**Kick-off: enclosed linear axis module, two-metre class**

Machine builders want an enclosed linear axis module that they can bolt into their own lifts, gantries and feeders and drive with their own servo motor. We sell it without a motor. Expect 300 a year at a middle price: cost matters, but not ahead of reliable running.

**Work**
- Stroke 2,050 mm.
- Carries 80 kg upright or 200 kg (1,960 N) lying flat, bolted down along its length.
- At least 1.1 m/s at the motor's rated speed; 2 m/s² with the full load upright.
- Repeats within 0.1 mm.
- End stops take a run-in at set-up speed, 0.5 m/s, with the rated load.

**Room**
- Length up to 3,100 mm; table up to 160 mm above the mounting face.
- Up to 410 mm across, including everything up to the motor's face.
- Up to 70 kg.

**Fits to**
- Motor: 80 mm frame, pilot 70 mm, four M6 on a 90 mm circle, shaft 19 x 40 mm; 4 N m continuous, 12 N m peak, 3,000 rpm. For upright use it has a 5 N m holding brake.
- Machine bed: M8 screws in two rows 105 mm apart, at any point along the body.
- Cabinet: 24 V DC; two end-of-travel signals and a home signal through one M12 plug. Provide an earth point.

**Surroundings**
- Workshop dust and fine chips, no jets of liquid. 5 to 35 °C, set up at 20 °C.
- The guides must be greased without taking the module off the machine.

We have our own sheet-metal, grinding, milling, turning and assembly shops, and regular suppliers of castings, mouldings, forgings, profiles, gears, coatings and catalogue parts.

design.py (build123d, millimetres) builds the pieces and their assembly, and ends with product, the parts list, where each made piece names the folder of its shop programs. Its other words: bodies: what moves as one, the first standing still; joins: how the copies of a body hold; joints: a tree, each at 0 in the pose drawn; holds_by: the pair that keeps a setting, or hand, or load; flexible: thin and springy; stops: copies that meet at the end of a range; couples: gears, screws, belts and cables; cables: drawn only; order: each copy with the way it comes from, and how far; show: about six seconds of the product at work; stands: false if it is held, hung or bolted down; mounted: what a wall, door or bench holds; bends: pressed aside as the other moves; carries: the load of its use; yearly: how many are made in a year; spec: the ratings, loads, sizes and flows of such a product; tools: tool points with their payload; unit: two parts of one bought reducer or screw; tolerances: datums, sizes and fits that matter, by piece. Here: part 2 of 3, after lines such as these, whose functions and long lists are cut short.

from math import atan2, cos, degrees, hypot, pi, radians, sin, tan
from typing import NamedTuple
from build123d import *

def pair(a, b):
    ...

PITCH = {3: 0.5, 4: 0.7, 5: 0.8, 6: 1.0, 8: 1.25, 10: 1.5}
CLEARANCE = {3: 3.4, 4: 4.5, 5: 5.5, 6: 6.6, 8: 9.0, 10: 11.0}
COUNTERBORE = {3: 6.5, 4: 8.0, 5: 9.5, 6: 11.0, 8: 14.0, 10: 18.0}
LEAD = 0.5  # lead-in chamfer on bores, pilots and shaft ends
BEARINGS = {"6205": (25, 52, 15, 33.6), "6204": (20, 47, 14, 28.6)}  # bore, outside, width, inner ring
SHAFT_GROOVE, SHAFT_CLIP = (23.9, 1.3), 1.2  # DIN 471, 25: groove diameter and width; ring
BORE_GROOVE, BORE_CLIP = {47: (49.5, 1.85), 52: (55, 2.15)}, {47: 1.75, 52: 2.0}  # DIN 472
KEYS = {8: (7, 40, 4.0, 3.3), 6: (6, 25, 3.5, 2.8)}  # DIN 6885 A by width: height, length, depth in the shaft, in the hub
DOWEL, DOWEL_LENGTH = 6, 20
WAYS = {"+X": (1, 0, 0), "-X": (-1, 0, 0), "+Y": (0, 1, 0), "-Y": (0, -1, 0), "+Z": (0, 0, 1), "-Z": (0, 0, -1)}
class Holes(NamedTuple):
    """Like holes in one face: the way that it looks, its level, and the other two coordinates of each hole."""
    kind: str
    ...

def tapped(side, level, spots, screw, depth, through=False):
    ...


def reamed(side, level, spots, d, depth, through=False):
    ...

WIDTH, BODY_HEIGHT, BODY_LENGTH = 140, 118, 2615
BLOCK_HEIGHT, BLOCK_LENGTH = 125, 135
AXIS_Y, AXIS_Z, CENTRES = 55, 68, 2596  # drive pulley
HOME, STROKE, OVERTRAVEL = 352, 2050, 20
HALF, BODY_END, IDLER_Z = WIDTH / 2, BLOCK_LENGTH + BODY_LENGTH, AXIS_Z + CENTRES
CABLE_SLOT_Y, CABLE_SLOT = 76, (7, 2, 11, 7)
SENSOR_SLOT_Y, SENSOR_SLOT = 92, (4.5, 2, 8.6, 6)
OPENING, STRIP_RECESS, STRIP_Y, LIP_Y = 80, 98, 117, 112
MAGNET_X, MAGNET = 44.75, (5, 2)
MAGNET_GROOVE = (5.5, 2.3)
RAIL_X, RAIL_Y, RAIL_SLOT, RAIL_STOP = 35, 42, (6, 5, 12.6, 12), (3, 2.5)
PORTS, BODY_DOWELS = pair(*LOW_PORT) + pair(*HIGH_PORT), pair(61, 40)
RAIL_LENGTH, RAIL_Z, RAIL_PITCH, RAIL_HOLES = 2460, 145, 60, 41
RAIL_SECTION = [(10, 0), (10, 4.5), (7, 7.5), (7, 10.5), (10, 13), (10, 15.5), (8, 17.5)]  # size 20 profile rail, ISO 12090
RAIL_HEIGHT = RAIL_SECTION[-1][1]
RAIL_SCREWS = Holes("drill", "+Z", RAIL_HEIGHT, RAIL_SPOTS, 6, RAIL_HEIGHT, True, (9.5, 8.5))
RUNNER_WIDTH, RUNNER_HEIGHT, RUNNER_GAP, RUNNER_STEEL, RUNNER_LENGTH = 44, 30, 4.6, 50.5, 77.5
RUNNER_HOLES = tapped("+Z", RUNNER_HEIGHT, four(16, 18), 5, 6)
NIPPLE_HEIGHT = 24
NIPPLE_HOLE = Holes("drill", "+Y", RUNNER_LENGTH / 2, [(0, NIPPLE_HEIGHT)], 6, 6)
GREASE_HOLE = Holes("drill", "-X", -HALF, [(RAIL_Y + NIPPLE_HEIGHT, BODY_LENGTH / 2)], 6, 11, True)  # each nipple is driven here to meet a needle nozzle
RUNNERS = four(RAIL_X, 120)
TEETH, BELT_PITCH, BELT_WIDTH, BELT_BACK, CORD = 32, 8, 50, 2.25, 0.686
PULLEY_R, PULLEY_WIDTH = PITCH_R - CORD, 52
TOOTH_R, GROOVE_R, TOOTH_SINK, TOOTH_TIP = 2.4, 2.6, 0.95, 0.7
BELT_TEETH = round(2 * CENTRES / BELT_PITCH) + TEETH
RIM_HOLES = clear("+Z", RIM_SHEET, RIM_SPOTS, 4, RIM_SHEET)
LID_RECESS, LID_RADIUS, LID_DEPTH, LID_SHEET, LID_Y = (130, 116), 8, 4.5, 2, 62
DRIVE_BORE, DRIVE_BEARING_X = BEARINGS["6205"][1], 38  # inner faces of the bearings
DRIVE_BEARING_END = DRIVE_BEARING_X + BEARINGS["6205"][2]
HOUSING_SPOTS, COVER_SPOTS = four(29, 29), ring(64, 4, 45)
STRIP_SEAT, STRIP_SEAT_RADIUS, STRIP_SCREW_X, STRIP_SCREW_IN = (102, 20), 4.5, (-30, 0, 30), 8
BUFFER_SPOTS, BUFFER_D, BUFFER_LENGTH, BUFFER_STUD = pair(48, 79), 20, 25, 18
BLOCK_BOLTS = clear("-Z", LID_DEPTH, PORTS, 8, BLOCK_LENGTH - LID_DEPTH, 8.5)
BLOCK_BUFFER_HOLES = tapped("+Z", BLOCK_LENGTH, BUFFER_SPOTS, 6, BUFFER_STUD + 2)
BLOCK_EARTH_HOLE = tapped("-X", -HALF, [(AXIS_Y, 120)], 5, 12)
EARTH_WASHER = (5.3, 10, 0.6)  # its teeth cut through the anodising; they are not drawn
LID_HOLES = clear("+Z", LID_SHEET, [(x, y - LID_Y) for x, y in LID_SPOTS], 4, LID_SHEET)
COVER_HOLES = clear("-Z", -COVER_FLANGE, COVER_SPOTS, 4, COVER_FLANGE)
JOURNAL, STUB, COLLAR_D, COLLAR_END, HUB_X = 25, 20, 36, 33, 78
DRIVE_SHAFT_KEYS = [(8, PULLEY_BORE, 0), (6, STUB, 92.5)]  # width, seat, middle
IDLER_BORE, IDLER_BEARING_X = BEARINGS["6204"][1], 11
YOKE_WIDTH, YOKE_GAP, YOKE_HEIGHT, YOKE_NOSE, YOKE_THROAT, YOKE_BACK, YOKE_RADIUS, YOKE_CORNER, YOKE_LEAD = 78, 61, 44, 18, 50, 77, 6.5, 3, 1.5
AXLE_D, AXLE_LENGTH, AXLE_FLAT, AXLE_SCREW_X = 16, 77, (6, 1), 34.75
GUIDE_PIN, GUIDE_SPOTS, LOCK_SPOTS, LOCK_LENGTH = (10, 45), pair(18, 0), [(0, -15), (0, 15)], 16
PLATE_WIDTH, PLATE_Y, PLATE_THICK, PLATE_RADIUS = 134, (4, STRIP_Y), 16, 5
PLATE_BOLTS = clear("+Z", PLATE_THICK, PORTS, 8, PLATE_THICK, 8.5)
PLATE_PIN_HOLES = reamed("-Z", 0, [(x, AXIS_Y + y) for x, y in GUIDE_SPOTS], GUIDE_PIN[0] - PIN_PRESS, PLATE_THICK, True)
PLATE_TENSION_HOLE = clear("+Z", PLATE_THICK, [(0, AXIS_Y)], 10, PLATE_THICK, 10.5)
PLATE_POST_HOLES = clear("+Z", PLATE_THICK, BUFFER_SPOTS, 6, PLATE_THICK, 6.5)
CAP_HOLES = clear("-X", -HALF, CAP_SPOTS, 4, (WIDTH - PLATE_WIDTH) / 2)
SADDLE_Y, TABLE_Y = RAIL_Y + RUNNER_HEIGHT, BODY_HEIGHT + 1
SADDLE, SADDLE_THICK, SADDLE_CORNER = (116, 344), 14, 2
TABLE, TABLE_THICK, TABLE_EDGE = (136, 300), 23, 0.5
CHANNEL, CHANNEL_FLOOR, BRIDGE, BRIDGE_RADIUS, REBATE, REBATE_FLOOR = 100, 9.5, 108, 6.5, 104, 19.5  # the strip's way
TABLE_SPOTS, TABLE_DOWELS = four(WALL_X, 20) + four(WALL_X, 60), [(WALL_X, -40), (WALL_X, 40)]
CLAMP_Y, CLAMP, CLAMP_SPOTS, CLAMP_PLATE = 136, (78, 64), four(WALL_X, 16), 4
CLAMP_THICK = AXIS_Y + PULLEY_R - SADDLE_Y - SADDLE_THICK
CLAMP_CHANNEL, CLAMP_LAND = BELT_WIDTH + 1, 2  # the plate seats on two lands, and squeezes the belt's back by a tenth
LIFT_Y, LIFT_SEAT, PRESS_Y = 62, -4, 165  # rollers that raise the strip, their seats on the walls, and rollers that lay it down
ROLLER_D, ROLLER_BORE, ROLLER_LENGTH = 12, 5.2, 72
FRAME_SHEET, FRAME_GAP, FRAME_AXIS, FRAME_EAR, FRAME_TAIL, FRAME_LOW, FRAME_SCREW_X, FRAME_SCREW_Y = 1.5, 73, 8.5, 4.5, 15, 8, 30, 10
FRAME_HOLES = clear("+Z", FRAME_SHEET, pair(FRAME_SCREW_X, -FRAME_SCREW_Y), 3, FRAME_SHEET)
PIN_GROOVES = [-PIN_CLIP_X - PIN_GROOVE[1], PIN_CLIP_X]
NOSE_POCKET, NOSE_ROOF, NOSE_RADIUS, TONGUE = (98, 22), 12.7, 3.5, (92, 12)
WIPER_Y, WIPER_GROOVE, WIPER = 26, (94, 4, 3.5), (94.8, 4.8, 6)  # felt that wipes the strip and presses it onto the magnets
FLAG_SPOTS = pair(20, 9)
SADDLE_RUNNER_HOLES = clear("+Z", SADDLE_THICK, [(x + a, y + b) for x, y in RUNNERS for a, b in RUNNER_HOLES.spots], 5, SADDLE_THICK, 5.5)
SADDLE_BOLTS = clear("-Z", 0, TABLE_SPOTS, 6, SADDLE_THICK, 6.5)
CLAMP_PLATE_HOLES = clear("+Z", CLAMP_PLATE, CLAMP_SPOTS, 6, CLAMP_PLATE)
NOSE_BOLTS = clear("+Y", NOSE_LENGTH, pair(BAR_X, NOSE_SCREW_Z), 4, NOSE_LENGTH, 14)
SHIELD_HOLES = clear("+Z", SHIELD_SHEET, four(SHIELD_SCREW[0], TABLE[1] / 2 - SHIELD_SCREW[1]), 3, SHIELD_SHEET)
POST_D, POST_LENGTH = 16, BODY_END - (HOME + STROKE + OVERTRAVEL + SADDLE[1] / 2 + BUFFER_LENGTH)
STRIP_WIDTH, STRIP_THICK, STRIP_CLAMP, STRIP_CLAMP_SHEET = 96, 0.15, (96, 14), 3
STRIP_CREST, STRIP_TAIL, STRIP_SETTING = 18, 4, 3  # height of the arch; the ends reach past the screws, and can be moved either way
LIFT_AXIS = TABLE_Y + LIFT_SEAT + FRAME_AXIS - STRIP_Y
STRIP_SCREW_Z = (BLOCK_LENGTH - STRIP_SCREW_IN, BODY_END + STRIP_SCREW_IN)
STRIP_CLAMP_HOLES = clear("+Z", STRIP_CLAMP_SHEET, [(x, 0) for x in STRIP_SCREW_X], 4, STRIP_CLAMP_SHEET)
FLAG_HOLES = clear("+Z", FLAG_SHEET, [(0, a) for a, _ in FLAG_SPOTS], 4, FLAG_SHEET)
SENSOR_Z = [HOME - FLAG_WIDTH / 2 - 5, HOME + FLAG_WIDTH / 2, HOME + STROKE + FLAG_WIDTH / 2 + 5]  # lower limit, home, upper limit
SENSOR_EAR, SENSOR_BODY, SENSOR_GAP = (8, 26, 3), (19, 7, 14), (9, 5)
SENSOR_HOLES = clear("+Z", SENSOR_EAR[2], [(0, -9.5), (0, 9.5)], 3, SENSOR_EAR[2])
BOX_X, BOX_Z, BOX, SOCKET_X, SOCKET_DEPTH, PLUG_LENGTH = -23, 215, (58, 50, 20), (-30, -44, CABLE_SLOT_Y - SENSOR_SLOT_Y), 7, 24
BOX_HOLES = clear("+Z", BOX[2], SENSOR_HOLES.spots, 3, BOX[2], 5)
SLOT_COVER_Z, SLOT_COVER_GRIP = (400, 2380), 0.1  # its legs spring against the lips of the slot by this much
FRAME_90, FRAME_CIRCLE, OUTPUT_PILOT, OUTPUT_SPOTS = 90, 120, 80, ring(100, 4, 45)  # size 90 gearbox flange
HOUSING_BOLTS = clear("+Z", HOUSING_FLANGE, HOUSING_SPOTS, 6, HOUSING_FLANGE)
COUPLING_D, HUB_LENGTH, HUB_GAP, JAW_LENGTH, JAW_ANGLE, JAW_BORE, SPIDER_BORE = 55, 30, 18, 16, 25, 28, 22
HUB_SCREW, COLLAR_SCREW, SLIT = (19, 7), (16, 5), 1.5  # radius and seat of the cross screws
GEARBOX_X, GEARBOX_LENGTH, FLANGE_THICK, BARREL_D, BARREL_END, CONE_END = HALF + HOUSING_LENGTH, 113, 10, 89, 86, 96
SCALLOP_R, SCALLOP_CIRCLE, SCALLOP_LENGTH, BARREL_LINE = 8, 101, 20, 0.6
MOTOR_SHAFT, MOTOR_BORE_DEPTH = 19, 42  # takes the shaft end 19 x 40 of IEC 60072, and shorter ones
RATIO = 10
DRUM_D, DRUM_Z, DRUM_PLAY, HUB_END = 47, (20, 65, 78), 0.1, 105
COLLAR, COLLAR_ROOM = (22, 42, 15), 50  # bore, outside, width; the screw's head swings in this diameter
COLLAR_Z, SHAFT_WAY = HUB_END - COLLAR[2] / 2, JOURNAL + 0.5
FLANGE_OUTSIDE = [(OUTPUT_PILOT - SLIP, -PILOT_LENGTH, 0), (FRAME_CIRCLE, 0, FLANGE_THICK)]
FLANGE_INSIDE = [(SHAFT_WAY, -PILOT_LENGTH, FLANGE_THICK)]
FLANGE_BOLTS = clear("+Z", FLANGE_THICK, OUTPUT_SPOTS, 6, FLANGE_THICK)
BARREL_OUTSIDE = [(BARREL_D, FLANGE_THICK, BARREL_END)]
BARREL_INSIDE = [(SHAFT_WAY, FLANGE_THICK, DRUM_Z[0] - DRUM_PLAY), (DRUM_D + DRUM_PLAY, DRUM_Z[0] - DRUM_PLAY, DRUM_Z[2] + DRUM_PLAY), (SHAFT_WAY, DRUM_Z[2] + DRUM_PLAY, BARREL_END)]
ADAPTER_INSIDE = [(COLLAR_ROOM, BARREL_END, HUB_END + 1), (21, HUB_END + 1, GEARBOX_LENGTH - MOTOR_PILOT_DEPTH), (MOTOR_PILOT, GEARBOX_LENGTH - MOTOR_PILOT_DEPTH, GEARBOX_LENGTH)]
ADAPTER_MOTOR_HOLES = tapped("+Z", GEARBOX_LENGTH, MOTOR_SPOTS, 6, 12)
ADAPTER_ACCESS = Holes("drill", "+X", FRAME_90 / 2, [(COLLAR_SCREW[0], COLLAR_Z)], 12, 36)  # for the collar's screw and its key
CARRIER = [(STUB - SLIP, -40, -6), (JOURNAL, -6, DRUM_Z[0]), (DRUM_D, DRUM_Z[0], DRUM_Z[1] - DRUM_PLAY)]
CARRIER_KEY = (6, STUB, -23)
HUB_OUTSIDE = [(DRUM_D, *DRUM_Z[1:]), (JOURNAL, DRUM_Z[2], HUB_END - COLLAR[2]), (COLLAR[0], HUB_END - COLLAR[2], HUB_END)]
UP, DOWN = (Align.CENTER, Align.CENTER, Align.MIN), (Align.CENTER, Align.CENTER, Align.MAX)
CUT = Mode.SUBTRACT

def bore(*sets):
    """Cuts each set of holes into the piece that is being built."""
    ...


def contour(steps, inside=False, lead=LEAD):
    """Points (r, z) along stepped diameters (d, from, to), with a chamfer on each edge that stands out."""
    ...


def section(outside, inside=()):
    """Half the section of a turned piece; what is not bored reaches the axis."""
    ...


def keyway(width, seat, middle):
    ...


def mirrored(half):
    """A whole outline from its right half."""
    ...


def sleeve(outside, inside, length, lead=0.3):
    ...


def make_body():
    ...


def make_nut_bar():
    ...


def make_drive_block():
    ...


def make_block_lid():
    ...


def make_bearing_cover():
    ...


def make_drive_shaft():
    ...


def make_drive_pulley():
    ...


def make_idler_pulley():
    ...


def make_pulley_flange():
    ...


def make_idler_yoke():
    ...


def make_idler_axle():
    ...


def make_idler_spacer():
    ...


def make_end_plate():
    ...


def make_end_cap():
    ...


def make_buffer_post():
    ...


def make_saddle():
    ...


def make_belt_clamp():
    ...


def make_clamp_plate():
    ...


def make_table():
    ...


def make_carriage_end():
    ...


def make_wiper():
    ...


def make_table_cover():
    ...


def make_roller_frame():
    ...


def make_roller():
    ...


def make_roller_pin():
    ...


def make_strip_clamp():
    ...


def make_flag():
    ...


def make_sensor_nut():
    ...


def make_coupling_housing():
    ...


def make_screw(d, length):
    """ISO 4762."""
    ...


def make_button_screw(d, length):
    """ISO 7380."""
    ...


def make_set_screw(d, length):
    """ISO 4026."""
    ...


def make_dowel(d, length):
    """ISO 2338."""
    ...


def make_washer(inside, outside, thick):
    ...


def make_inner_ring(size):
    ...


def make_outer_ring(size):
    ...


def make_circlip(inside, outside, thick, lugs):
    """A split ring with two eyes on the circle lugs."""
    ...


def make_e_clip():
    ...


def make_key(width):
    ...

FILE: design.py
def make_rail():
    with BuildPart() as rail:
        with BuildSketch(Plane.XZ):
            Polygon(*mirrored(RAIL_SECTION), align=None)
        extrude(amount=RAIL_LENGTH / 2, both=True)
        chamfer(rail.edges().filter_by(Axis.Y).group_by(Axis.Z)[0], 0.6)
        bore(RAIL_SCREWS)
    return rail.part


def make_guide_block():
    with BuildPart() as runner:
        with Locations((0, 0, RUNNER_GAP)):
            Box(RUNNER_WIDTH, RUNNER_STEEL, RUNNER_HEIGHT - RUNNER_GAP, align=UP)
            Box(RUNNER_WIDTH - 1, RUNNER_LENGTH, RUNNER_HEIGHT - RUNNER_GAP - 0.5, align=UP)
        with BuildSketch(Plane.XZ):
            Polygon(*mirrored(RAIL_SECTION), align=None)
            offset(amount=0.04, kind=Kind.INTERSECTION)
        extrude(amount=RUNNER_LENGTH, both=True, mode=CUT)
        bore(RUNNER_HOLES, NIPPLE_HOLE)
    return runner.part


def make_nipple():
    """DIN 3405 C: an elbow with a funnel toward +x."""
    with BuildPart() as nipple:
        Cylinder(3, 5, align=DOWN)
        Box(9, 9, 12, align=UP)
        with Locations(Plane((4.5, 0, 7.5), z_dir=(1, 0, 0))):
            Cylinder(3.5, 2, align=UP)
            Cone(1, 3, 2, align=UP, mode=CUT)
    return nipple.part


def belt_inside():
    """The toothed side of the belt: up the carriage's run, round the idler, down, and round the drive pulley."""
    teeth, wrap = [], TEETH * BELT_PITCH / 2
    for k in range(BELT_TEETH):
        back, s = divmod(k * BELT_PITCH, CENTRES + wrap)
        bent = CENTRES <= s or s == 0
        turn = 90 + max(s - CENTRES, 0) / wrap * 180
        place = Rot(0, 0, 180 * back) * Location((CENTRES / 2 - min(s, CENTRES), 0), turn) * Pos(PULLEY_R, 0)
        root = -0.04 * bent  # on a pulley the land follows its rim
        shape = [(root, -TOOTH_R), (-TOOTH_SINK, -TOOTH_R), (-TOOTH_SINK - TOOTH_R, 0), (-TOOTH_SINK, TOOTH_R), (root, TOOTH_R)]
        teeth.append([(place * Pos(p)).position for p in shape])
    return Wire([edge for (a, b, c, d, e), following in zip(teeth, teeth[1:] + teeth[:1])
                 for edge in (Edge.make_line(a, b), Edge.make_three_point_arc(b, c, d), Edge.make_line(d, e), Edge.make_line(e, following[0]))])


def make_belt():
    with BuildSketch() as back:
        SlotCenterToCenter(CENTRES, 2 * (PULLEY_R + BELT_BACK))
    with BuildPart() as belt:
        extrude(Plane.XY.offset(-BELT_WIDTH / 2) * Face(back.face().outer_wire(), [belt_inside()]), BELT_WIDTH, dir=(0, 0, 1), clean=False)
    return belt.part


def make_cover_strip():
    """Flat as bought; in the carriage it rises in an arch that touches both lifting rollers."""
    over, roller = STRIP_CREST - LIFT_AXIS, ROLLER_D / 2
    crown = (LIFT_Y ** 2 + over ** 2 - roller ** 2) / (2 * (over - roller))
    share = crown * 2 * STRIP_CREST / (PRESS_Y ** 2 + STRIP_CREST ** 2)  # of the rise, the part that the crown's arc takes
    screws = [z - HOME for z in STRIP_SCREW_Z]
    ends = screws[0] - STRIP_TAIL, screws[1] + STRIP_TAIL
    with BuildPart() as strip:
        with BuildSketch(Plane.YZ):
            with BuildLine():
                for z in (0, STRIP_THICK):
                    turns = pair(share * PRESS_Y, z + (1 - share) * STRIP_CREST)
                    ThreePointArc(turns[0], (0, z + STRIP_CREST), turns[1])
                    for k, far, turn in zip((-1, 1), ends, turns):
                        Line((far, z), (k * PRESS_Y, z))
                        TangentArc((k * PRESS_Y, z), turn, tangent=(-k, 0))
                for far in ends:
                    Line((far, 0), (far, STRIP_THICK))
            make_face()
        extrude(amount=STRIP_WIDTH / 2, both=True)
        with BuildSketch():
            with Locations(*[(x, y) for x in STRIP_SCREW_X for y in ends]):
                SlotCenterToCenter(2 * (STRIP_TAIL + STRIP_SETTING), CLEARANCE[4], rotation=90)
        extrude(amount=STRIP_THICK, mode=CUT)
    return strip.part


def make_magnet_strip():
    with BuildPart() as magnet:
        Box(MAGNET[0], BODY_LENGTH - 2, MAGNET[1], align=UP)
    return magnet.part


def make_buffer():
    with BuildPart() as buffer:
        revolve(section([(2.5, -BUFFER_STUD), (3, 0.5 - BUFFER_STUD), (3, 0), (BUFFER_D / 2, 0), (BUFFER_D / 2, BUFFER_LENGTH - 4), (BUFFER_D / 2 - 3, BUFFER_LENGTH)]), Axis.Z)
    return buffer.part


def cross_screw(radius, seat, z, screw, outside):
    """The slit of a clamping hub toward +y, and the hole of the screw across it."""
    with Locations((0, outside / 2, z)):
        Box(SLIT, outside, outside, mode=CUT)
    bore(Holes("drill", "+X", outside / 2, [(radius, z)], CLEARANCE[screw], outside / 2, True, (COUNTERBORE[screw] - 0.5, outside / 2 - seat)),
         tapped("+X", 0, [(radius, z)], screw, outside / 2, True))


def sectors(inside, count, angle, first):
    with BuildSketch() as fan:
        with PolarLocations(0, count, first):
            Polygon((0, 0), (COUPLING_D, -COUPLING_D * tan(radians(angle / 2))), (COUPLING_D, COUPLING_D * tan(radians(angle / 2))), align=None)
        Circle(inside / 2, mode=CUT)
        Circle(COUPLING_D / 2 - 0.6, mode=Mode.INTERSECT)
    return fan.sketch


def make_coupling_hub():
    with BuildPart() as hub:
        add(sleeve(COUPLING_D, STUB, HUB_LENGTH, LEAD))
        cross_screw(*HUB_SCREW, HUB_LENGTH / 2, 6, COUPLING_D)
        Box(STUB / 2 + KEYS[6][3], 6, HUB_LENGTH, align=(Align.MIN, Align.CENTER, Align.MIN), mode=CUT)
        extrude(Plane.XY.offset(HUB_LENGTH - 1) * sectors(JAW_BORE, 4, JAW_ANGLE, 22.5), JAW_LENGTH + 1)
    return hub.part


def make_spider():
    with BuildPart() as spider:
        add(make_washer(SPIDER_BORE, JAW_BORE - 0.5, HUB_GAP))
        extrude(Plane.XY.offset(HUB_GAP - JAW_LENGTH) * sectors(SPIDER_BORE, 8, 45 - JAW_ANGLE, 0), 2 * JAW_LENGTH - HUB_GAP)
    return spider.part


def make_gearbox_flange():
    with BuildPart() as flange:
        revolve(section(contour(FLANGE_OUTSIDE), contour(FLANGE_INSIDE, True)), Axis.Z)
        Box(FRAME_90, FRAME_90, GEARBOX_LENGTH, mode=Mode.INTERSECT)
        bore(FLANGE_BOLTS)
    return flange.part


def make_ring_housing():
    with BuildPart() as barrel:
        revolve(section(contour(BARREL_OUTSIDE, lead=0.3), contour(BARREL_INSIDE, True)), Axis.Z)
        with Locations((0, 0, FLANGE_THICK + SCALLOP_LENGTH)):  # clear the heads of the flange screws
            with PolarLocations(SCALLOP_CIRCLE / 2, 4, 45):
                Cylinder(SCALLOP_R, SCALLOP_LENGTH, align=DOWN, mode=CUT)
                Sphere(SCALLOP_R, mode=CUT)
        with Locations((-BARREL_D / 2, 0)):  # a fine seam runs along its top
            Box(BARREL_LINE, BARREL_LINE, BARREL_END, align=UP, mode=CUT)
    return barrel.part


def make_motor_adapter():
    outside = [(BARREL_D / 2, BARREL_END), (FRAME_CIRCLE / 2, CONE_END), *contour([(FRAME_CIRCLE, CONE_END, GEARBOX_LENGTH)])[2:]]
    with BuildPart() as adapter:
        revolve(section(outside, contour(ADAPTER_INSIDE, True)), Axis.Z)
        Box(FRAME_90, FRAME_90, GEARBOX_LENGTH, align=UP, mode=Mode.INTERSECT)
        bore(ADAPTER_MOTOR_HOLES, ADAPTER_ACCESS)
    return adapter.part


def make_planet_carrier():
    with BuildPart() as carrier:
        revolve(section(contour(CARRIER)), Axis.Z)
        keyway(*CARRIER_KEY)
    return carrier.part


def make_input_hub():
    with BuildPart() as hub:
        revolve(section(contour(HUB_OUTSIDE)), Axis.Z)
        bore(reamed("+Z", HUB_END, [(0, 0)], MOTOR_SHAFT, MOTOR_BORE_DEPTH - (GEARBOX_LENGTH - HUB_END)))
        with Locations((0, 0, HUB_END)):
            Box(SLIT, 2 * JOURNAL, COLLAR[2], align=DOWN, mode=CUT)
    return hub.part


def make_clamp_collar():
    with BuildPart() as collar:
        add(sleeve(COLLAR[1], COLLAR[0], COLLAR[2], LEAD))
        cross_screw(*COLLAR_SCREW, COLLAR[2] / 2, 6, COLLAR[1])
    return collar.part


def make_plug(hole):
    r = hole.d / 2
    with BuildPart() as plug:
        revolve(section([(r - 0.5, -7), (r + 0.25, -6), (r + 0.25, 0), (r + 1.5, 0), (r + 1.5, 0.6), (r + 1, 1)]), Axis.Z)
    return plug.part


def make_sensor():
    with BuildPart() as sensor:
        Box(*SENSOR_EAR, align=UP)
        with Locations((-SENSOR_EAR[0] / 2, 0)):
            Box(*SENSOR_BODY, align=(Align.MIN, Align.CENTER, Align.MIN))
        with Locations((SENSOR_BODY[0] - SENSOR_EAR[0] / 2, 0, SENSOR_BODY[2] / 2)):
            Box(SENSOR_GAP[0], SENSOR_BODY[1], SENSOR_GAP[1], align=(Align.MAX, Align.CENTER, Align.CENTER), mode=CUT)
        bore(SENSOR_HOLES)
    return sensor.part


def box_sockets():
    return Holes("drill", "-Y", -BOX[1] / 2, [(x, BOX[2] / 2) for x in SOCKET_X], 8, SOCKET_DEPTH)


def make_distributor():
    with BuildPart() as box:
        with Locations((BOX_X, 0)):
            Box(*BOX, align=UP)
        fillet(box.edges().filter_by(Axis.Z), 2)
        with Locations(Plane((BOX_X, BOX[1] / 2, BOX[2] / 2), z_dir=(0, 1, 0))):  # M12 plug, A-coded, IEC 61076-2-101
            Cylinder(6, 14, align=UP)
            Cylinder(4.2, 14, align=UP, mode=CUT)
            with PolarLocations(2.5, 5):
                Cylinder(0.5, 11, align=UP)
            with Locations((4.2, 0)):
                Cylinder(0.7, 13, align=UP)
        bore(BOX_HOLES, box_sockets())
    return box.part


def make_sensor_plug():
    with BuildPart() as plug:
        revolve(section([(3.5, -6), (4, -5.5), (4, 0), (5, 0), (5, 7), (4.3, 7), (4.3, 17), (2.5, PLUG_LENGTH)]), Axis.Z)
    return plug.part


def make_slot_cover():
    mouth, lip = CABLE_SLOT[0] / 2, CABLE_SLOT[1]
    leg = mouth + SLOT_COVER_GRIP
    with BuildPart() as cover:
        with BuildSketch(Plane.XZ):
            Polygon(*mirrored([(leg - 0.9, 0), (leg - 0.9, -lip - 1.2), (mouth - 0.2, -lip - 1.2), (mouth + 0.5, -lip - 0.1), (leg, -lip - 0.1),
                               (leg, 0), (mouth + 1, 0), (mouth + 0.6, 0.8)]), align=None)
        extrude(amount=(SLOT_COVER_Z[1] - SLOT_COVER_Z[0]) / 2, both=True)
    return cover.part


# ================================================================ places
def on_axis(x, z=AXIS_Z):
    """A turned piece on the drive axis or the idler's: its z lies along +x, its x points down."""
    return Plane((x, AXIS_Y, z), x_dir=(0, 0, -1), z_dir=(1, 0, 0)).location


def on_front(y, z=HOME, x=0):
    """A piece on the carriage's side of the body: its y lies along the stroke."""
    return Plane((x, y, z), x_dir=(-1, 0, 0), z_dir=(0, 1, 0)).location


def on_side(y, z, x=-HALF):
    """A piece on the sensors' side of the body: its x points to the carriage, its y to the drive end."""
    return Plane((x, y, z), x_dir=(0, 1, 0), z_dir=(-1, 0, 0)).location


def seats(holes, *places):
    """Where the heads of the screws in these holes bear, on each of the places."""
    return [place * seat for place in places or [Location()] for seat in holes.places(-holes.sink[1])]


def copies(name, count, first=1):
    return [f"{name}-{k}" for k in range(first, first + count)]


if __name__ == "__main__":
    over, half_turn = Rot(180, 0, 0), Rot(0, 0, 180)
    drive, gear = on_axis(0), on_axis(GEARBOX_X)
    axle = on_axis(0, IDLER_Z)
    idler = axle * Rot(0, 0, 180 / TEETH)
    yoke, top = Pos(0, AXIS_Y, IDLER_Z), Pos(0, 0, BODY_END)
    lid = Pos(0, LID_Y, LID_DEPTH) * Rot(0, 180, 0)
    rails = [on_front(RAIL_Y, RAIL_Z + RAIL_LENGTH / 2, k * RAIL_X) for k in (-1, 1)]
    runners = [on_front(RAIL_Y) * Pos(x, y) * Rot(0, 0, 180 * (x * y < 0)) for x, y in RUNNERS]
    nipples = [on_front(RAIL_Y) * Plane((x, y + k * RUNNER_LENGTH / 2, NIPPLE_HEIGHT), x_dir=(1, 0, 0), z_dir=(0, k, 0)).location
               for x, y in RUNNERS for k in [1 if x * y > 0 else -1]]
    saddle, table = on_front(SADDLE_Y), on_front(TABLE_Y)
    ends = [half_turn, Location()]
    clamps = [saddle * end * Pos(0, CLAMP_Y, SADDLE_THICK) for end in ends]
    clamp_plates = [clamp * Pos(0, 0, CLAMP_THICK + CLAMP_LAND) for clamp in clamps]
    noses = [table * end * Pos(0, TABLE[1] / 2) for end in ends]
    frames = [table * end * Pos(0, LIFT_Y, LIFT_SEAT) * half_turn for end in ends] + [table * end * Pos(0, PRESS_Y, NOSE_ROOF) * Rot(0, 180, 0) for end in ends]
    pins = [frame * Pos(0, 0, FRAME_AXIS) * Rot(0, 90, 0) for frame in frames]
    shield = table * Pos(0, 0, REBATE_FLOOR)
    flag = on_side(TABLE_Y + FLAG_SPOTS[0][1], HOME, -TABLE[0] / 2)
    sensors, box = [on_side(SENSOR_SLOT_Y, z) for z in SENSOR_Z], on_side(SENSOR_SLOT_Y, BOX_Z)
    strip_clamps = [on_front(STRIP_Y + STRIP_THICK, z) for z in STRIP_SCREW_Z]
    rims = [pulley * side * Pos(0, 0, PULLEY_WIDTH / 2) for pulley in (drive, idler) for side in (Location(), over)]
    hubs = [on_axis(HUB_X), on_axis(HUB_X + 2 * HUB_LENGTH + HUB_GAP) * over]
    collar = gear * Pos(0, 0, COLLAR_Z - COLLAR[2] / 2)
    drive_bearings = [on_axis(-DRIVE_BEARING_END), on_axis(DRIVE_BEARING_X)]
    idler_bearings = [axle * side * Pos(0, 0, IDLER_BEARING_X) for side in (over, Location())]
    shaft_clips = [on_axis(-DRIVE_BEARING_END - SHAFT_CLIP), on_axis(DRIVE_BEARING_END)]
    keyed = lambda place, width, seat, middle: place * Pos(seat / 2 - KEYS[width][2], 0, middle)

    m3x8, m4x14, m4x25, m5x10, m5x14, m5x20 = (make_screw(*size) for size in ((3, 8), (4, 14), (4, 25), (5, 10), (5, 14), (5, 20)))
    m6x20, m6x25, m8x25, m8x140 = (make_screw(*size) for size in ((6, 20), (6, 25), (8, 25), (8, 140)))
    button3, button4, lock_screw = make_button_screw(3, 8), make_button_screw(4, 10), make_set_screw(6, LOCK_LENGTH)
    button4_short = make_button_screw(4, 8)
    inner, outer = {size: make_inner_ring(size) for size in BEARINGS}, {size: make_outer_ring(size) for size in BEARINGS}
    shaft_clip = make_circlip(SHAFT_GROOVE[0], 29, SHAFT_CLIP, 28.6)
    bore_clip = {d: make_circlip(d - 5, BORE_GROOVE[d][0], BORE_CLIP[d], d - 6) for d in BORE_CLIP}
    rail, nut_bar, runner, nipple, dowel, buffer = make_rail(), make_nut_bar(), make_guide_block(), make_nipple(), make_dowel(DOWEL, DOWEL_LENGTH), make_buffer()
    rim, spacer, post, magnet, strip_clamp = make_pulley_flange(), make_idler_spacer(), make_buffer_post(), make_magnet_strip(), make_strip_clamp()
    belt_clamp, clamp_plate, nose, roller_frame = make_belt_clamp(), make_clamp_plate(), make_carriage_end(), make_roller_frame()
    wiper, roller, roller_pin, e_clip, hub, hub_key = make_wiper(), make_roller(), make_roller_pin(), make_e_clip(), make_coupling_hub(), make_key(6)
    guide_pin, sensor, sensor_nut, sensor_plug = make_dowel(*GUIDE_PIN), make_sensor(), make_sensor_nut(), make_sensor_plug()

    assembly = Compound(children=[
        Pos(0, 0, BLOCK_LENGTH) * make_body(),  # Body-1
        *[place * Pos(0, 0, -RAIL_SLOT[1]) * nut_bar for place in rails],  # Nut bar
        *[place * rail for place in rails],  # Guide rail
        *[seat * m5x20 for seat in seats(RAIL_SCREWS, *rails)],  # Rail screw
        *[on_front(STRIP_Y - MAGNET_GROOVE[1], BLOCK_LENGTH + BODY_LENGTH / 2, k * MAGNET_X) * magnet for k in (-1, 1)],  # Magnet strip
        on_front(STRIP_Y) * make_cover_strip(),  # Cover strip-1
        *[place * strip_clamp for place in strip_clamps],  # Strip clamp
        *[seat * button4 for seat in seats(STRIP_CLAMP_HOLES, *strip_clamps)],  # Strip screw
        on_axis(0, AXIS_Z + CENTRES / 2) * make_belt(),  # Belt-1

        Location() * make_drive_block(),  # Drive block-1
        *[seat * m8x140 for seat in seats(BLOCK_BOLTS)],  # Block bolt
        *[Pos(x, y, BLOCK_LENGTH - DOWEL_LENGTH / 2) * dowel for x, y in BODY_DOWELS],  # Block dowel
        lid * make_block_lid(),  # Block lid-1
        *[seat * button4 for seat in seats(LID_HOLES, lid)],  # Lid screw
        *[place * make_washer(*EARTH_WASHER) for place in BLOCK_EARTH_HOLE.places()],  # Earth washer
        *[place * m5x10 for place in BLOCK_EARTH_HOLE.places(EARTH_WASHER[2])],  # Earth screw
        drive * make_drive_shaft(),  # Drive shaft-1
        drive * make_drive_pulley(),  # Drive pulley-1
        keyed(drive, *DRIVE_SHAFT_KEYS[0]) * make_key(8),  # Pulley key-1
        *[place * inner["6205"] for place in drive_bearings],  # Drive bearing inner
        *[place * outer["6205"] for place in drive_bearings],  # Drive bearing outer
        on_axis(-DRIVE_BEARING_X) * bore_clip[52],  # Block circlip-1
        *[place * shaft_clip for place in shaft_clips],  # Shaft circlip
        on_axis(-HALF) * make_bearing_cover(),  # Bearing cover-1
        *[seat * m4x14 for seat in seats(COVER_HOLES, on_axis(-HALF))],  # Bearing cover screw
        *[place * rim for place in rims],  # Pulley flange
        *[seat * button4 for seat in seats(RIM_HOLES, *rims)],  # Flange screw

        idler * make_idler_pulley(),  # Idler pulley-1
        *[place * inner["6204"] for place in idler_bearings],  # Idler bearing inner
        *[place * outer["6204"] for place in idler_bearings],  # Idler bearing outer
        *[place * Pos(0, 0, -BORE_CLIP[47]) * bore_clip[47] for place in idler_bearings],  # Bore circlip
        *[place * Pos(0, 0, BEARINGS["6204"][2]) * spacer for place in idler_bearings],  # Idler spacer
        axle * make_idler_axle(),  # Idler axle-1
        yoke * make_idler_yoke(),  # Idler yoke-1
        on_front(AXIS_Y + AXLE_D / 2 - AXLE_FLAT[1] + 12, IDLER_Z, AXLE_SCREW_X) * make_set_screw(4, 12),  # Axle screw-1
        top * make_end_plate(),  # End plate-1
        *[seat * m8x25 for seat in seats(PLATE_BOLTS, top)],  # End bolt
        *[top * Pos(x, y, -DOWEL_LENGTH / 2) * dowel for x, y in BODY_DOWELS],  # End dowel
        *[top * Pos(x, y, PLATE_THICK - GUIDE_PIN[1]) * guide_pin for x, y in PLATE_PIN_HOLES.spots],  # Guide pin
        *[seat * make_screw(10, 35) for seat in seats(PLATE_TENSION_HOLE, top)],  # Tension screw
        *[yoke * Pos(x, y, YOKE_BACK + LOCK_LENGTH) * lock_screw for x, y in LOCK_SPOTS],  # Lock screw
        *[top * Pos(x, y, -POST_LENGTH) * post for x, y in BUFFER_SPOTS],  # Buffer post
        *[seat * m6x20 for seat in seats(PLATE_POST_HOLES, top)],  # Post screw
        *[place * buffer for place in BLOCK_BUFFER_HOLES.places() + [top * Pos(x, y, -POST_LENGTH) * over for x, y in BUFFER_SPOTS]],  # Buffer
        top * make_end_cap(),  # End cap-1
        *[seat * button4 for seat in seats(CAP_HOLES, top)],  # Cap screw

        *[place * runner for place in runners],  # Guide block
        *[place * nipple for place in nipples],  # Grease nipple
        *[seat * make_plug(GREASE_HOLE) for seat in seats(GREASE_HOLE, Pos(0, 0, BLOCK_LENGTH))],  # Grease plug
        saddle * make_saddle(),  # Saddle-1
        *[seat * m5x14 for seat in seats(SADDLE_RUNNER_HOLES, saddle)],  # Saddle screw
        *[place * belt_clamp for place in clamps],  # Belt clamp
        *[place * clamp_plate for place in clamp_plates],  # Clamp plate
        *[seat * m6x25 for seat in seats(CLAMP_PLATE_HOLES, *clamp_plates)],  # Clamp screw
        *[saddle * Pos(x, y, SADDLE_THICK - DOWEL_LENGTH / 2) * dowel for x, y in TABLE_DOWELS],  # Table dowel
        table * make_table(),  # Table-1
        *[seat * m6x20 for seat in seats(SADDLE_BOLTS, saddle)],  # Table screw
        *[place * nose for place in noses],  # Carriage end
        *[seat * m4x25 for seat in seats(NOSE_BOLTS, *noses)],  # Carriage end screw
        *[place * Pos(0, WIPER_Y, WIPER_GROOVE[2] - WIPER[2]) * wiper for place in noses],  # Wiper
        *[place * roller_frame for place in frames],  # Roller frame
        *[seat * button3 for seat in seats(FRAME_HOLES, *frames)],  # Frame screw
        *[place * roller_pin for place in pins],  # Roller pin
        *[place * Pos(0, 0, -ROLLER_LENGTH / 2) * roller for place in pins],  # Roller
        *[place * Pos(0, 0, z + 0.05) * e_clip for place in pins for z in PIN_GROOVES],  # E-clip
        shield * make_table_cover(),  # Table cover-1

        *[seat * button3 for seat in seats(SHIELD_HOLES, shield)],  # Table cover screw
        flag * make_flag(),  # Sensor flag-1
        *[seat * button4_short for seat in seats(FLAG_HOLES, flag)],  # Flag screw

        *[place * Pos(0, 0, -SENSOR_SLOT[1]) * sensor_nut for place in (*sensors, box)],  # Sensor nut
        *[place * sensor for place in sensors],  # Slot sensor
        box * make_distributor(),  # Sensor distributor-1
        *[seat * m3x8 for seat in seats(SENSOR_HOLES, *sensors)],  # Sensor screw
        *[seat * make_screw(3, 20) for seat in seats(BOX_HOLES, box)],  # Distributor screw
        *[seat * sensor_plug for seat in seats(box_sockets(), box)],  # Sensor plug
        on_side(CABLE_SLOT_Y, sum(SLOT_COVER_Z) / 2) * make_slot_cover(),  # Slot cover-1

        *[place * hub for place in hubs],  # Coupling hub
        *[place * Pos(HUB_SCREW[1], HUB_SCREW[0], HUB_LENGTH / 2) * Rot(0, 90, 0) * m6x20 for place in hubs],  # Hub screw
        *[place * hub_key for place in (keyed(drive, *DRIVE_SHAFT_KEYS[1]), keyed(gear, *CARRIER_KEY))],  # Hub key
        on_axis(HUB_X + HUB_LENGTH) * make_spider(),  # Coupling spider-1
        on_axis(HALF) * make_coupling_housing(),  # Coupling housing-1
        *[seat * make_screw(6, 22) for seat in seats(HOUSING_BOLTS, on_axis(HALF))],  # Housing screw

        gear * make_gearbox_flange(),  # Gearbox flange-1
        *[seat * m6x20 for seat in seats(FLANGE_BOLTS, gear)],  # Gearbox screw
        gear * make_ring_housing(),  # Ring housing-1
        gear * make_motor_adapter(),  # Motor adapter-1
        gear * make_planet_carrier(),  # Planet carrier-1
        gear * make_input_hub(),  # Input hub-1
        collar * make_clamp_collar(),  # Clamp collar-1
        collar * Pos(COLLAR_SCREW[1], COLLAR_SCREW[0], COLLAR[2] / 2) * Rot(0, 90, 0) * make_screw(6, 16),  # Collar screw-1
        *[seat * make_plug(ADAPTER_ACCESS) for seat in seats(ADAPTER_ACCESS, gear)],  # Access plug
    ])


# ================================================================ product
def made(folder, material, finish):
    return {"folder": folder, "material": material, "finish": finish}


def thread(male, d, pitch, start, end):
    return {"male": male, "d": d, "pitch": pitch, "from": list(start), "to": list(end)}


def threads_of(holes, pitch=None):
    return [thread(False, holes.d, pitch or PITCH[holes.d], mouth, mouth - Vector(WAYS[holes.side]) * holes.depth) for mouth in holes.mouths()]


def put(names, way=None, travel=None, **more):
    names = [names] if isinstance(names, str) else names
    return {"put": names, **({"from": list(WAYS[way]), "travel": travel} if way else {}), **more}


def group(name, *steps):
    return {"group": name, "steps": list(steps)}


def bearing(name, k):
    return [f"{name} bearing inner-{k}", f"{name} bearing outer-{k}"]


def hinge(name, on, at):
    return {"name": name, "type": "hinge", "on": on, "moves": name, "at": list(at), "axis": [1, 0, 0]}


def fits(datums, *rounds, faces=(), holes=()):
    """rounds: a point on each and its size; faces: a point on each and its place; holes: sets of pin holes and their position."""
    return {"general": "ISO 2768-mK", "datums": [list(at) for at in datums], "features": [
        *({"at": list(at), "size": size, "ra": 0.8} for at, size in rounds), *({"at": list(at), "place": band} for at, band in faces),
        *({"at": list(mouth - Vector(WAYS[h.side]) * h.depth / 2), "d": h.d, "size": "H7", "position": zone} for h, zone in holes for mouth in h.mouths())]}


def flanged(k):
    """Both flanges of the drive pulley (0) or the idler (1)."""
    return [step for n, way in ((2 * k, "+X"), (2 * k + 1, "-X")) for step in (put(f"Pulley flange-{n + 1}", way, 20), put(copies("Flange screw", 3, 3 * n + 1), way, 20))]


def from_the_side(name, spots):
    """Screws between two flanges are brought in from the side, then along the axis."""
    return [put(f"{name}-{k}", path=[[25, 0, 0], [0, y, -x]]) for k, (x, y) in enumerate(spots, 1)]


def roller_set(k):
    return group(f"roller set {k}", put(f"Roller frame-{k}"), put(f"Roller-{k}", "+Y" if k < 3 else "-Y", 20), put(f"Roller pin-{k}", "+X", 100),
                 put(copies("E-clip", 2, 2 * k - 1), "+Y" if k < 3 else "-Y", 15))


def lead(k, *between):
    """The lead of sensor k, from its side to its plug."""
    start = (-HALF - SENSOR_BODY[2] / 2, SENSOR_SLOT_Y - SENSOR_EAR[0] / 2, SENSOR_Z[k])
    end = (-HALF - BOX[2] / 2, SENSOR_SLOT_Y + SOCKET_X[k], BOX_Z + BOX[1] / 2 + PLUG_LENGTH)
    return {"d": 3, "finish": "black rubber", "through": [["frame", list(start), [0, -1, 0]], *[["frame", list(p), [0, 0, -1]] for p in (*between, end)]]}


AL, SHAFT_STEEL, INOX = "aluminium 6061-T6", "alloy steel 42CrMo4", "stainless steel 304"
ANODISED, BRIGHT = "anodised aluminium", "steel"
TIGHT = [0, 0.015]  # journals of inner rings
STANDARD = {"ISO4762 M3x8": ["Sensor screw"], "ISO4762 M3x20": ["Distributor screw"], "ISO4762 M4x14": ["Bearing cover screw"], "ISO4762 M6x16": ["Collar screw"], "ISO4762 M4x25": ["Carriage end screw"],
            "ISO4762 M5x10": ["Earth screw"], "ISO4762 M5x14": ["Saddle screw"], "ISO4762 M5x20": ["Rail screw"],
            "ISO4762 M6x20": ["Post screw", "Table screw", "Hub screw", "Gearbox screw"], "ISO4762 M6x22": ["Housing screw"], "ISO4762 M6x25": ["Clamp screw"],
            "ISO4762 M8x25": ["End bolt"], "ISO4762 M8x140": ["Block bolt"], "ISO4762 M10x35": ["Tension screw"],
            "ISO7380 M3x8": ["Frame screw", "Table cover screw"], "ISO7380 M4x8": ["Flag screw"], "ISO7380 M4x10": ["Strip screw", "Lid screw", "Flange screw", "Cap screw"],
            "ISO4026 M4x12": ["Axle screw"], "ISO4026 M6x16": ["Lock screw"], "ISO2338 6x20": ["Block dowel", "End dowel", "Table dowel"], "ISO2338 10x45": ["Guide pin"],
            "BEARING 6205": ["Drive bearing inner", "Drive bearing outer"], "BEARING 6204": ["Idler bearing inner", "Idler bearing outer"], "DIN6799 4": ["E-clip"]}
COUPLING = "jaw coupling 55 x 78, clamping hubs with 20 mm keyed bores, 60 N m"
GEARBOX = f"servo planetary gearbox, size 90, {RATIO}:1, ground teeth, backlash 5 arcmin, 50 N m rated, 100 peak, input to 6000 rpm, with adapter for an 80 mm frame"
GEARBOX_PARTS = ["Gearbox flange-1", "Ring housing-1", "Motor adapter-1", "Planet carrier-1", "Input hub-1", "Clamp collar-1"]
UNDER_CARRIAGE = 7  # screws of a rail that the carriage covers at home
CABLE_X, OUTSIDE_X = -HALF + CABLE_SLOT[3] - 1.8, -HALF - BOX[2] / 2
TABLE_TOP = TABLE_Y + TABLE_THICK
ROLLER_AXES = [(0, TABLE_Y + z, HOME + k * y) for y, z in ((LIFT_Y, LIFT_SEAT + FRAME_AXIS), (PRESS_Y, NOSE_ROOF - FRAME_AXIS)) for k in (-1, 1)]

product = {
    "name": "Belt-driven linear axis module 140, stroke 2050, with planetary gearbox",
    "yearly": 300,
    "pieces": {
        "Body": made("body", "aluminium 6063-T6", ANODISED),
        "Nut bar": made("nut_bar", "mild steel S235", BRIGHT),
        "Drive block": made("drive_block", AL, ANODISED),
        "Block lid": made("block_lid", "aluminium 5052-H32", ANODISED),
        "Bearing cover": made("bearing_cover", AL, ANODISED),
        "Drive shaft": made("drive_shaft", SHAFT_STEEL, BRIGHT),
        "Drive pulley": made("drive_pulley", AL, ANODISED),
        "Idler pulley": made("idler_pulley", AL, ANODISED),
        "Pulley flange": made("pulley_flange", INOX, "stainless steel"),
        "Idler yoke": made("idler_yoke", AL, ANODISED),
        "Idler axle": made("idler_axle", "steel C45", BRIGHT),
        "Idler spacer": made("idler_spacer", "steel C45", BRIGHT),
        "End plate": made("end_plate", AL, ANODISED),
        "End cap": made("end_cap", AL, ANODISED),
        "Buffer post": made("buffer_post", AL, "aluminium"),
        "Saddle": made("saddle", AL, ANODISED),
        "Belt clamp": made("belt_clamp", AL, "aluminium"),
        "Clamp plate": made("clamp_plate", "mild steel S235", "zinc steel"),
        "Table": made("table", AL, ANODISED),
        "Carriage end": made("carriage_end", "acetal (POM)", "#d0d0cc plastic"),
        "Wiper": made("wiper", "felt", "grey felt"),
        "Table cover": made("table_cover", INOX, "stainless steel"),
        "Roller frame": made("roller_frame", INOX, "stainless steel"),
        "Roller": made("roller", "acetal (POM)", "white plastic"),
        "Roller pin": made("roller_pin", "stainless steel 303", "stainless steel"),
        "Strip clamp": made("strip_clamp", INOX, "stainless steel"),
        "Sensor flag": made("sensor_flag", INOX, "stainless steel"),
        "Sensor nut": made("sensor_nut", "mild steel S235", "zinc steel"),
        "Coupling housing": made("coupling_housing", AL, ANODISED),
        # Every screw that turns with a pulley or a hub, or rides on the carriage, goes in with medium thread lock; it is not drawn
        # The ball bearings are the sealed kind (2RS)
        **{name: {"bought": size} for size, names in STANDARD.items() for name in names},
        "Guide rail": {"bought": "profile rail HGR20, size 20, 2460 long", "material": "steel", "finish": BRIGHT, "grams": 5440},
        "Guide block": {"bought": "ball guide block HGH20CA, size 20", "material": "steel", "finish": BRIGHT, "grams": 300,
                        "threads": threads_of(RUNNER_HOLES) + threads_of(NIPPLE_HOLE, 0.75)},
        "Grease nipple": {"bought": "funnel grease nipple DIN 3405 C, 90 degrees, M6 x 0.75", "material": "brass", "finish": "brass", "grams": 8, "threads": [thread(True, 6, 0.75, (0, 0, 0), (0, 0, -5))]},
        # The belt is an open length of 655 teeth whose ends lie in the two clamps; it is drawn closed between them
        "Belt": {"bought": "toothed belt 8M, 8 mm pitch, 50 wide, polyurethane with steel cords, open length", "material": "rubber", "finish": "black rubber", "grams": 1750},
        "Cover strip": {"bought": "hard-rolled magnetic stainless sealing strip 96 x 0.15", "material": "stainless steel 430", "finish": "stainless steel", "grams": 295, "flexible": True},
        "Magnet strip": {"bought": "flexible ferrite magnet strip 5 x 2", "material": "rubber", "finish": "black rubber", "grams": 92},
        "Buffer": {"bought": "polyurethane buffer 20 x 25 with M6 x 18 stud", "material": "rubber", "finish": "black rubber", "grams": 14,
                   "threads": [thread(True, 6, 1, (0, 0, 0), (0, 0, -BUFFER_STUD))]},
        "Earth washer": {"bought": "serrated lock washer DIN 6798 A 5.3", "material": "spring steel", "finish": "zinc steel"},
        "Pulley key": {"bought": "parallel key DIN 6885 A 8 x 7 x 40", "material": "steel", "finish": BRIGHT},
        "Hub key": {"bought": "parallel key DIN 6885 A 6 x 6 x 25", "material": "steel", "finish": BRIGHT},
        "Shaft circlip": {"bought": "circlip DIN 471 25 x 1.2", "material": "spring steel", "finish": "blackened steel", "flexible": True},
        "Bore circlip": {"bought": "circlip DIN 472 47 x 1.75", "material": "spring steel", "finish": "blackened steel", "flexible": True},
        "Block circlip": {"bought": "circlip DIN 472 52 x 2", "material": "spring steel", "finish": "blackened steel", "flexible": True},
        "Coupling hub": {"bought": COUPLING + ", hub", "material": "aluminium", "finish": "aluminium", "grams": 185,
                         "threads": [thread(False, 6, 1, (-SLIT / 2, HUB_SCREW[0], HUB_LENGTH / 2), (-16, HUB_SCREW[0], HUB_LENGTH / 2))]},
        "Coupling spider": {"bought": COUPLING + ", spider 98 Shore A", "material": "rubber", "finish": "red rubber", "grams": 18},
        "Gearbox flange": {"bought": GEARBOX, "material": "aluminium", "finish": ANODISED, "grams": 250},
        "Ring housing": {"bought": GEARBOX, "material": "steel", "finish": BRIGHT, "grams": 1750},
        "Motor adapter": {"bought": GEARBOX, "material": "aluminium", "finish": ANODISED, "grams": 350, "threads": threads_of(ADAPTER_MOTOR_HOLES)},
        "Planet carrier": {"bought": GEARBOX, "material": "steel", "finish": BRIGHT, "grams": 700},
        "Input hub": {"bought": GEARBOX, "material": "steel", "finish": BRIGHT, "grams": 170},
        "Clamp collar": {"bought": GEARBOX, "material": "steel", "finish": "blackened steel", "grams": 105,
                         "threads": [thread(False, 6, 1, (-SLIT / 2, COLLAR_SCREW[0], COLLAR[2] / 2), (-13, COLLAR_SCREW[0], COLLAR[2] / 2))]},
        **{name: {"bought": f"blanking plug for a {hole.d} mm hole", "material": "rubber NBR", "finish": "black rubber"}
           for name, hole in (("Access plug", ADAPTER_ACCESS), ("Grease plug", GREASE_HOLE))},
        "Slot sensor": {"bought": "photoelectric slot sensor, 5 mm gap, NPN, 24 V 35 mA, with lead", "material": "PBT", "finish": "black plastic", "grams": 8},
        "Sensor distributor": {"bought": "passive sensor distributor, 3 x M8 sockets to one M12 connector, 24 V 2 A", "material": "PBT", "finish": "dark grey plastic", "grams": 60,
                               "threads": threads_of(box_sockets(), 1)},
        "Sensor plug": {"bought": "M8 plug, 3 pins, keyed", "material": "PVC", "finish": "black plastic", "grams": 6, "threads": [thread(True, 8, 1, (0, 0, 0), (0, 0, -6))]},
        "Slot cover": {"bought": "slot cover profile for a 7 mm slot", "material": "PVC", "finish": "grey plastic", "flexible": True},
    },
    "bodies": {
        "frame": ["Body-1"],
        "carriage": ["Saddle-1", "Table-1", "Table cover-1", "Sensor flag-1", *[c for name, n in (
            ("Guide block", 4), ("Grease nipple", 4), ("Saddle screw", 16), ("Belt clamp", 2), ("Clamp plate", 2), ("Clamp screw", 8), ("Table dowel", 2),
            ("Table screw", 8), ("Carriage end", 2), ("Wiper", 2), ("Carriage end screw", 4), ("Roller frame", 4), ("Frame screw", 8), ("Roller pin", 4), ("E-clip", 8), ("Table cover screw", 4),
            ("Flag screw", 2)) for c in copies(name, n)]],
        "drive pulley": ["Drive shaft-1", "Drive pulley-1", "Pulley key-1", "Coupling spider-1", "Planet carrier-1", *[c for name, n in (
            ("Drive bearing inner", 2), ("Shaft circlip", 2), ("Pulley flange", 2), ("Flange screw", 6), ("Coupling hub", 2), ("Hub screw", 2), ("Hub key", 2)) for c in copies(name, n)]],
        "input": ["Input hub-1", "Clamp collar-1", "Collar screw-1"],
        "idler": ["Idler pulley-1", *copies("Idler bearing outer", 2), *copies("Bore circlip", 2), *copies("Pulley flange", 2, 3), *copies("Flange screw", 6, 7)],
        **{f"roller {k}": [f"Roller-{k}"] for k in (1, 2, 3, 4)},
    },
    "joins": [
        *[[c, "Body-1", "glue"] for c in copies("Magnet strip", 2)],
        *[[f"Wiper-{k}", f"Carriage end-{k}", "press"] for k in (1, 2)],
        # Dowels (m6) and inner rings are drawn at their nominal sizes: their tolerances give the interference
        *[[c, "Body-1", "press"] for c in copies("Block dowel", 2) + copies("End dowel", 2)],
        *[[c, "End plate-1", "press"] for c in copies("Guide pin", 2)],
        *[[c, "Saddle-1", "press"] for c in copies("Table dowel", 2)],
        *[[c, "Drive shaft-1", "press"] for c in copies("Drive bearing inner", 2) + ["Drive pulley-1"]],
        *[[c, "Idler pulley-1", "press"] for c in copies("Idler bearing outer", 2)],
        *[[f"Idler spacer-{k}", f"Idler bearing inner-{k}", "press"] for k in (1, 2)],
        ["Access plug-1", "Motor adapter-1", "press"], ["Grease plug-1", "Body-1", "press"],
        # The collar closes the slit hub on the shaft of the machine's motor, which is not drawn
        ["Coupling hub-1", "Drive shaft-1", "clamp"], ["Coupling hub-2", "Planet carrier-1", "clamp"], ["Clamp collar-1", "Input hub-1", "clamp"],
        ["Slot cover-1", "Body-1", "snap"],
    ],
    "joints": [
        {"name": "stroke", "type": "slide", "on": "frame", "moves": "carriage", "at": [0, RAIL_Y + RAIL_HEIGHT, HOME], "axis": [0, 0, 1],
         "range": [-OVERTRAVEL, STROKE + OVERTRAVEL], "holds_by": "load"},
        hinge("drive pulley", "frame", (0, AXIS_Y, AXIS_Z)),
        hinge("idler", "frame", (0, AXIS_Y, IDLER_Z)),
        hinge("input", "frame", (GEARBOX_X + sum(DRUM_Z[1:]) / 2, AXIS_Y, AXIS_Z)),
        *[hinge(f"roller {k}", "carriage", at) for k, at in enumerate(ROLLER_AXES, 1)],
    ],
    # The buffers take a run-in at set-up speed, 0.5 m/s with the rated load; from working speed the servo stops the carriage, at its software limits.
    "stops": [{"joint": "stroke", "at": -OVERTRAVEL, "between": ["Saddle-1", "Buffer-1"]}, {"joint": "stroke", "at": STROKE + OVERTRAVEL, "between": ["Saddle-1", "Buffer-3"]}],
    # Power runs from the input through gearbox, coupling, pulley and belt to the carriage; the couples list this from the carriage backward
    "couples": [
        {"follows": "drive pulley", "drive": "stroke", "ratio": 360 / (TEETH * BELT_PITCH), "between": ["Drive pulley-1", "Belt clamp-1"], "belt": "Belt-1"},
        {"follows": "idler", "drive": "stroke", "ratio": 360 / (TEETH * BELT_PITCH), "between": ["Idler pulley-1", "Belt clamp-2"], "belt": "Belt-1"},
        *[{"follows": f"roller {k}", "drive": "stroke", "between": [f"Roller-{k}", "Cover strip-1"], "friction": True} for k in (1, 2, 3, 4)],
        {"follows": "input", "drive": "drive pulley", "ratio": RATIO, "between": ["Input hub-1", "Planet carrier-1"], "unit": True},
    ],
    "bends": [["Cover strip-1", c] for c in copies("Roller", 4) + copies("Wiper", 2)],
    # One rail: 24 V DC, 0.11 A, from the machine's cabinet, fused there at 2 A at most, through the distributor's M12 connector (+24 V, 0 V and three signals).
    # Leads 1 to 3, three cores each, feed the lower limit, home and upper limit sensors and take their NPN outputs to the servo drive's inputs.
    # Motor, brake, encoder and stop circuit belong to the machine; its earth wire goes under the earth screw.
    "cables": [
        lead(0, (OUTSIDE_X, SENSOR_SLOT_Y + SOCKET_X[0], SENSOR_Z[0] - 25)),
        lead(1, (OUTSIDE_X, SENSOR_SLOT_Y + SOCKET_X[1], SENSOR_Z[1] - 40)),
        lead(2, (-HALF - SENSOR_BODY[2] / 2, CABLE_SLOT_Y, SENSOR_Z[2] - 14), (CABLE_X, CABLE_SLOT_Y, SLOT_COVER_Z[1] + 8), (CABLE_X, CABLE_SLOT_Y, SENSOR_Z[0] - 12)),
    ],
    "order": [
        put("Body-1"),
        put(copies("Nut bar", 2), "-Z", 2500),
        # The reference rail is cramped against its shoulder and screwed down. The other rail stays loose, its first screws only started, until the carriage is on.
        put("Guide rail-2", "-Z", 2500), put(copies("Rail screw", RAIL_HOLES, RAIL_HOLES + 1), "+Y", 100),
        put("Guide rail-1", "-Z", 2500), put(copies("Rail screw", UNDER_CARRIAGE), "+Y", 100),
        put("Sensor nut-3", "+Z", 350), put("Sensor nut-2", "-Z", 280), put("Sensor nut-1", "-Z", 220), put("Sensor nut-4", "-Z", 100),
        put(copies("Magnet strip", 2), "+Y", 20),
        *[group(f"guide {k}", put(f"Guide block-{k}"), put(f"Grease nipple-{k}", "+Z" if x * y > 0 else "-Z", 15)) for k, (x, y) in enumerate(RUNNERS, 1)],
        # Each pair of blocks is cramped against its lug while their screws are tightened, so the blocks of a rail stand in line.
        group("slide", put("Saddle-1"), *[put(f"@guide {k}", "-Y", 30) for k in (1, 2, 3, 4)], put(copies("Saddle screw", 16), "+Y", 60),
              put(copies("Table dowel", 2), "+Y", 20), put("Table-1", "+Y", 30), put(copies("Table screw", 8), "-Y", 60)),
        put("@slide", "-Z", 420),
        # The carriage is pushed along and draws the second rail parallel; each of its screws is tightened, through the opening, as the carriage uncovers it.
        put(copies("Rail screw", RAIL_HOLES - UNDER_CARRIAGE, UNDER_CARRIAGE + 1), "+Y", 100),
        group("pulley", put("Drive pulley-1"), *flanged(0)),
        group("shaft", put("Drive shaft-1"), put("Pulley key-1", "-Z", 20)),
        # The pulley goes into the block at 140 C, and the shaft slides through it to its collar.
        # Each bearing is pressed on by its inner ring, with the shaft's far end on the anvil; the cover, which shuts one end in, follows both.
        group("drive end", put("Drive block-1"), put("Block circlip-1", "-X", 45), put("@pulley", "+Z", 120), put("@shaft", "+X", 140),
              put(bearing("Drive", 1), "-X", 45), put("Shaft circlip-1", "-X", 30), put(bearing("Drive", 2), "+X", 80), put("Shaft circlip-2", "+X", 65),
              put("Bearing cover-1", "-X", 30), put(copies("Bearing cover screw", 4), "-X", 25),
              put(copies("Buffer", 2), "+Z", 20), put("Earth washer-1", "-X", 10), put("Earth screw-1", "-X", 20)),
        put(copies("Block dowel", 2), "-Z", 20),
        put("@drive end", "-Z", 40),
        put(copies("Block bolt", 4), "-Z", 160),
        # Each spacer is pressed into its bearing with the inner ring on the anvil; the bearing then goes into the pulley by its outer ring.
        *[group(f"idler bearing {k}", put(bearing("Idler", k)), put(f"Idler spacer-{k}", way, 25)) for k, way in ((1, "-X"), (2, "+X"))],
        group("idler wheel", put("Idler pulley-1"), put("Bore circlip-1", "-X", 30), put("Bore circlip-2", "+X", 30), put("@idler bearing 1", "-X", 30),
              put("@idler bearing 2", "+X", 30), *flanged(1)),
        group("tensioner", put("Idler yoke-1"), put("@idler wheel", "-Z", 70), put("Idler axle-1", "+X", 90), put("Axle screw-1", "+Y", 25)),
        group("idler end", put("End plate-1"), put(copies("Guide pin", 2), "-Z", 25), put(copies("Buffer post", 2), "-Z", 20), put(copies("Post screw", 2), "+Z", 35), put(copies("Buffer", 2, 3), "-Z", 20),
              put("@tensioner", "-Z", 180), put("Tension screw-1", "+Z", 50)),
        put(copies("End dowel", 2), "+Z", 20),
        put("@idler end", "+Z", 170),
        put(copies("End bolt", 4), "+Z", 40),
        put(copies("Belt clamp", 2), "+Y", 65),
        # The belt is clamped, drawn to 1600 N a run and locked: at the rated load its slack side keeps 570 N, and 250 N at 15 K colder.
        put("Belt-1", in_place="threaded"),
        put(copies("Clamp plate", 2), "+Y", 55), put(copies("Clamp screw", 8), "+Y", 75),
        put(copies("Lock screw", 2), "+Z", 40),
        put("Block lid-1", "-Z", 15), put(copies("Lid screw", 4), "-Z", 20),
        *[roller_set(k) for k in (1, 2, 3, 4)],
        put("@roller set 1", "+Y", 35), put("@roller set 2", "+Y", 35), put(copies("Frame screw", 4), "+Y", 35),
        put("Cover strip-1", "+Y", 40),
        *[step for k, way in ((1, "-Z"), (2, "+Z")) for step in (
            group(f"nose {k}", put(f"Carriage end-{k}"), put(f"Wiper-{k}", "-Y", 10), put(f"@roller set {k + 2}", "-Y", 25), put(copies("Frame screw", 2, 2 * k + 3), "-Y", 30)),
            put(f"@nose {k}", "+Y", 40), put(copies("Carriage end screw", 2, 2 * k - 1), way, 42))],
        put("Table cover-1", "+Y", 15), put(copies("Table cover screw", 4), "+Y", 20),
        put(copies("Strip clamp", 2), "+Y", 20), put(copies("Strip screw", 6), "+Y", 25),
        put("End cap-1", "+Z", 30), put(copies("Cap screw", 2), "-X", 20),
        put("Hub key-1", "-Z", 20), put("Coupling hub-1", "+X", 45), put("Hub screw-1", "-Z", 45), put("Coupling spider-1", "+X", 30),
        put("Coupling housing-1", "+X", 70), *from_the_side("Housing screw", HOUSING_SPOTS),
        group("gearbox", put(GEARBOX_PARTS), put("Collar screw-1", "-Z", 60), put("Access plug-1", "-Z", 15),
              put("Hub key-2", "-Z", 20), put("Coupling hub-2", "-X", 45), put("Hub screw-2", "-Z", 45)),
        # A straight ball-ended driver, tilted 10 degrees, passes the adapter's corner and reaches each of the gearbox's screws.
        put("@gearbox", "+X", 65), *from_the_side("Gearbox screw", OUTPUT_SPOTS),
        put(copies("Slot sensor", 3) + ["Sensor distributor-1"], "-X", 20), put(copies("Sensor screw", 6) + copies("Distributor screw", 2), "-X", 35),
        put(copies("Sensor plug", 3), "+Z", 15), put("Slot cover-1", "-X", 15), put("Grease plug-1", "-X", 15),
        put("Sensor flag-1", "+Y", 30), put(copies("Flag screw", 2), "-X", 20),
    ],
